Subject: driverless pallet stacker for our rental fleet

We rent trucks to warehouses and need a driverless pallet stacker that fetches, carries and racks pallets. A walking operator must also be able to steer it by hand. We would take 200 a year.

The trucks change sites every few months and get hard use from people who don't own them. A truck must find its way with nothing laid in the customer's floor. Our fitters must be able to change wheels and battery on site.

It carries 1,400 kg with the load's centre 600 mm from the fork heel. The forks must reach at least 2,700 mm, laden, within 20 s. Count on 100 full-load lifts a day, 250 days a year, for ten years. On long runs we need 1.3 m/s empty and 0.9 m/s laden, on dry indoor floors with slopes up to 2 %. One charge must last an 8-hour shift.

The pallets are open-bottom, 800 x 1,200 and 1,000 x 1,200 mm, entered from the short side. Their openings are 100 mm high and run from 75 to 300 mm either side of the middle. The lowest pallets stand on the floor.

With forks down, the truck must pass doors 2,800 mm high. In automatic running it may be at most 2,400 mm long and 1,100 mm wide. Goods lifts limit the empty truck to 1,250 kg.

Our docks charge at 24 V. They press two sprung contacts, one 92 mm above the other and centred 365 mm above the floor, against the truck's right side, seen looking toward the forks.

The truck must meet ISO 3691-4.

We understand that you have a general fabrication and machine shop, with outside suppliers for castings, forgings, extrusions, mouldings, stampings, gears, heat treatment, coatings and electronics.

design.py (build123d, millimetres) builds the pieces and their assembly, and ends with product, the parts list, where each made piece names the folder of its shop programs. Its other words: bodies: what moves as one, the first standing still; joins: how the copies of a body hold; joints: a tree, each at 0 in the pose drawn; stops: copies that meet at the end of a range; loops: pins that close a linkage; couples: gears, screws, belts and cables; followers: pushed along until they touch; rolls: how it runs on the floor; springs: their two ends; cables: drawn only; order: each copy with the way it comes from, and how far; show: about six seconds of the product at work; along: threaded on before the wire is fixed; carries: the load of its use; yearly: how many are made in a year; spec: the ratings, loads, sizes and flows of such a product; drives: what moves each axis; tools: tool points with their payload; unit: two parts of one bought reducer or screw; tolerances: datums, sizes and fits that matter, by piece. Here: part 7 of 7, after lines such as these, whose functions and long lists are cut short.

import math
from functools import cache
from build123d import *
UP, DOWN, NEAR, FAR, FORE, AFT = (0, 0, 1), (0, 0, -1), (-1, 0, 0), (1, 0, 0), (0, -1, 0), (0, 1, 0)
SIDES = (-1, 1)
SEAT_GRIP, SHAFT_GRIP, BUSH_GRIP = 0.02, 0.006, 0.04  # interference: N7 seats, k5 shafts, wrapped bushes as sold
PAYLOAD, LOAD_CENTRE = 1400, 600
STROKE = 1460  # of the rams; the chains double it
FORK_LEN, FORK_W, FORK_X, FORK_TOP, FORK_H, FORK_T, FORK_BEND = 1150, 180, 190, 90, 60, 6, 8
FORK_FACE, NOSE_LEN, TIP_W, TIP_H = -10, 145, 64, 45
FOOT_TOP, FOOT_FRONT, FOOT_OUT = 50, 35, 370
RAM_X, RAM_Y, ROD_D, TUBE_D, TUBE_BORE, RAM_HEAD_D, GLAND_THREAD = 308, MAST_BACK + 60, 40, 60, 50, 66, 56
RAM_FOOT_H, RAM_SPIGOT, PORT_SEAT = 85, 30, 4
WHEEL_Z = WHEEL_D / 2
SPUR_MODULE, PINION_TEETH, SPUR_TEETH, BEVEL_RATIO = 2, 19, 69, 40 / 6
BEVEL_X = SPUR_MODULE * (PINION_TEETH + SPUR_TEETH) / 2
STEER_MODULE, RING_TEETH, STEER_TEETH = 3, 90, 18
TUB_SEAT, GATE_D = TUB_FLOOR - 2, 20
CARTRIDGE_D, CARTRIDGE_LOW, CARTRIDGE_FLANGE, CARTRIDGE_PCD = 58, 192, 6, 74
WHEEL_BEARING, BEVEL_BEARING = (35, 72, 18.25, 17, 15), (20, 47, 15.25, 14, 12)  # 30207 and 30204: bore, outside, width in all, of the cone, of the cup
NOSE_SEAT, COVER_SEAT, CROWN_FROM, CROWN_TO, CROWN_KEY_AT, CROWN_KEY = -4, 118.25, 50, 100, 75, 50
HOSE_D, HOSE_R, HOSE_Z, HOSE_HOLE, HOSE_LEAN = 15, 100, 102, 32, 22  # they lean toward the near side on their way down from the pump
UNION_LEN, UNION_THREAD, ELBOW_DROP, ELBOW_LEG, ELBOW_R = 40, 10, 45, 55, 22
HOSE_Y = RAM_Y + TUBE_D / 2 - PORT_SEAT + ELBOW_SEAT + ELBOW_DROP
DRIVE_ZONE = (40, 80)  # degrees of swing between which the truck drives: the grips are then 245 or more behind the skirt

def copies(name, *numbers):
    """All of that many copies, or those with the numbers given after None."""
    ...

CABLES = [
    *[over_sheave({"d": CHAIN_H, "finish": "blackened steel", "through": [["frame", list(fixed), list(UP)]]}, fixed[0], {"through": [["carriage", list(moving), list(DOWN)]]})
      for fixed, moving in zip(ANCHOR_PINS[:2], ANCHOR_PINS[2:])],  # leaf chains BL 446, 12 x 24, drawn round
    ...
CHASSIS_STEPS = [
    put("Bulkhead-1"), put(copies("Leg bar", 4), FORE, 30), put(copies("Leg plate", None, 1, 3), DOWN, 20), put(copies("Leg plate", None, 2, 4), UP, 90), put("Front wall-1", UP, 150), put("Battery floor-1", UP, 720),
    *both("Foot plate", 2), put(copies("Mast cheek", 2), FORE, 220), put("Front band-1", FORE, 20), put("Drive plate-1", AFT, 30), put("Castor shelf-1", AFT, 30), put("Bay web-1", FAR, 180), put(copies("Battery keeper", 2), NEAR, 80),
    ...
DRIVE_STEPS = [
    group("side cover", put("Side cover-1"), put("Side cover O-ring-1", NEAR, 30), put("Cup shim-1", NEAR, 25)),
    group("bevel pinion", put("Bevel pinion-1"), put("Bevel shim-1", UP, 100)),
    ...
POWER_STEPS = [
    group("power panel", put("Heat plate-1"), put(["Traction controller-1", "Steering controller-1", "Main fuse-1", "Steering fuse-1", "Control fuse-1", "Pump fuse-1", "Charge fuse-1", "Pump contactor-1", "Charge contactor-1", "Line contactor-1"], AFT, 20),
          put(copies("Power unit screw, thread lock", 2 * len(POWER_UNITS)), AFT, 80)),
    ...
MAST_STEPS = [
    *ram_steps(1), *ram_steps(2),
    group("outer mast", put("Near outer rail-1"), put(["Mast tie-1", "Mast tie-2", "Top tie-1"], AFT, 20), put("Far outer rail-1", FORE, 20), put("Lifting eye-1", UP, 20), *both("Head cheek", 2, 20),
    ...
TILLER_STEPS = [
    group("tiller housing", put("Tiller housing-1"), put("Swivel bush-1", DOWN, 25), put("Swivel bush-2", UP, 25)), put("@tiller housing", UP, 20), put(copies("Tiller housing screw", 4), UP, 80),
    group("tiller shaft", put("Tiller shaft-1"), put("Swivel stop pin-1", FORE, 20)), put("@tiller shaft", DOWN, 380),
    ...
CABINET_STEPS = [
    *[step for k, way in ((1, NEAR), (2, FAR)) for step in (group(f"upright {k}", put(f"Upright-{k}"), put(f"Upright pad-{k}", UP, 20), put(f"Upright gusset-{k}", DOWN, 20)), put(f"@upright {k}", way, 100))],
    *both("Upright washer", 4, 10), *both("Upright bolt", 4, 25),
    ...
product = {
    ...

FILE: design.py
    "couples": [
        {"follows": "fork lift", "drive": "mast lift", "ratio": 1, "cable": True},  # two leaf chains, which also turn the sheaves
        {"follows": "bevel shaft", "drive": "traction", "ratio": BEVEL_RATIO, "between": ["Bevel pinion-1", "Crown wheel-1"], "unit": True},  # an open pair of gears, bought lapped, whose teeth aren't drawn
        {"follows": "rotor", "drive": "bevel shaft", "ratio": -SPUR_TEETH / PINION_TEETH, "between": ["Motor pinion-1", "Spur wheel-1"]},
        {"follows": "steering pinion", "drive": "steer", "ratio": -RING_TEETH / STEER_TEETH, "between": ["Steering pinion-1", "Ring gear-1"]},
    ],
    "rolls": {"along": list(FORE), "wheels": [["traction", "Drive tyre-1"], ["castor wheel", "Castor wheel-1"], *[[f"load wheel {k}", f"Load wheel-{k}"] for k in range(1, 5)]], "driven_by": "traction"},
    "drives": [
        {"joint": "traction", "by": ["Traction motor-1", "Traction motor rotor-1"], "rated": 168, "peak": 400, "speed": 743, "brake": True, "with": "steer"},  # 7.3 N m x 24.2 x 0.95; 1.5 m/s
        {"joint": "steer", "by": ["Steering gearmotor-1", "Steering output shaft-1"], "rated": 250, "peak": 500, "speed": 72},  # motor 1.27 N m x 50 x 5 x 0.8
        {"joint": "mast lift", "by": ["Cylinder tube-1", "Piston rod-1"], "rated": 35000, "peak": 40000, "speed": 80, "brake": True},  # both 40 mm rams, at 140 and 160 bar and 12 L/min; the brake is the check valve
    ],
    "tools": [{"on": "Fork-1", "at": [-FORK_X, FORK_FACE - LOAD_CENTRE, FORK_TOP], "payload_kg": PAYLOAD / 2}, {"on": "Fork-2", "at": [FORK_X, FORK_FACE - LOAD_CENTRE, FORK_TOP], "payload_kg": PAYLOAD / 2}],
    "cables": CABLES,
    "order": CHASSIS_STEPS + DRIVE_STEPS + POWER_STEPS + MAST_STEPS + TILLER_STEPS + CABINET_STEPS,
    "show": [
        {"move": {"traction": 400}, "seconds": 1.2}, {"move": {"mast lift": STROKE}, "seconds": 2}, {"move": {"mast lift": 100}, "seconds": 1.4},
        {"move": {"traction": 0}, "seconds": 1.2},
        {"move": {"tiller": sum(DRIVE_ZONE) / 2, "tiller swivel": 60, "steer": 60}, "seconds": 0.8}, {"move": {"tiller": 0, "tiller swivel": 0, "steer": 0, "mast lift": 0}, "seconds": 0.8},
    ],
    "carries": [{"on": copies("Fork", 2), "newtons": round(PAYLOAD * 9.81)}],
    "tolerances": {
        "together": [["Gear case", "Case cover"], ["Mast cheek", "Near outer rail"], ["Mast cheek", "Far outer rail"]],
        "Gear case": {"general": "ISO 2768-mK", "features": [{"at": [NOSE_SEAT + 8, 0, WHEEL_Z], "d": WHEEL_BEARING[1] - SEAT_GRIP, "size": "JS7", "position": 0.05}, {"at": [BEVEL_X, 0, CARTRIDGE_LOW + 20], "d": CARTRIDGE_D, "size": "H7", "position": 0.05}]},
        "Side cover": {"features": [{"at": [0, 0, COVER_SEAT - 8], "d": WHEEL_BEARING[1] - SEAT_GRIP, "size": "JS7"}]},
        "Bearing cartridge": {"features": [{"at": [0, 0, z], "d": BEVEL_BEARING[1] - SEAT_GRIP, "size": "JS7"} for z in (CARTRIDGE_LOW + 6, TUB_SEAT)]},
    },
    "spec": {
        "size": [2100, 970, 2480], "grams": 1_050_000,
        "volts": 24, "watts": 650, "run_hours": 8,
        "flows": [{"of": "hydraulic oil", "bar": 160, "in": [s * (RAM_X - ELBOW_LEG + 5), HOSE_Y, HOSE_Z], "out": [s * RAM_X, RAM_Y, FOOT_TOP + RAM_FOOT_H + 5], "bore": 7} for s in SIDES],
    },
}
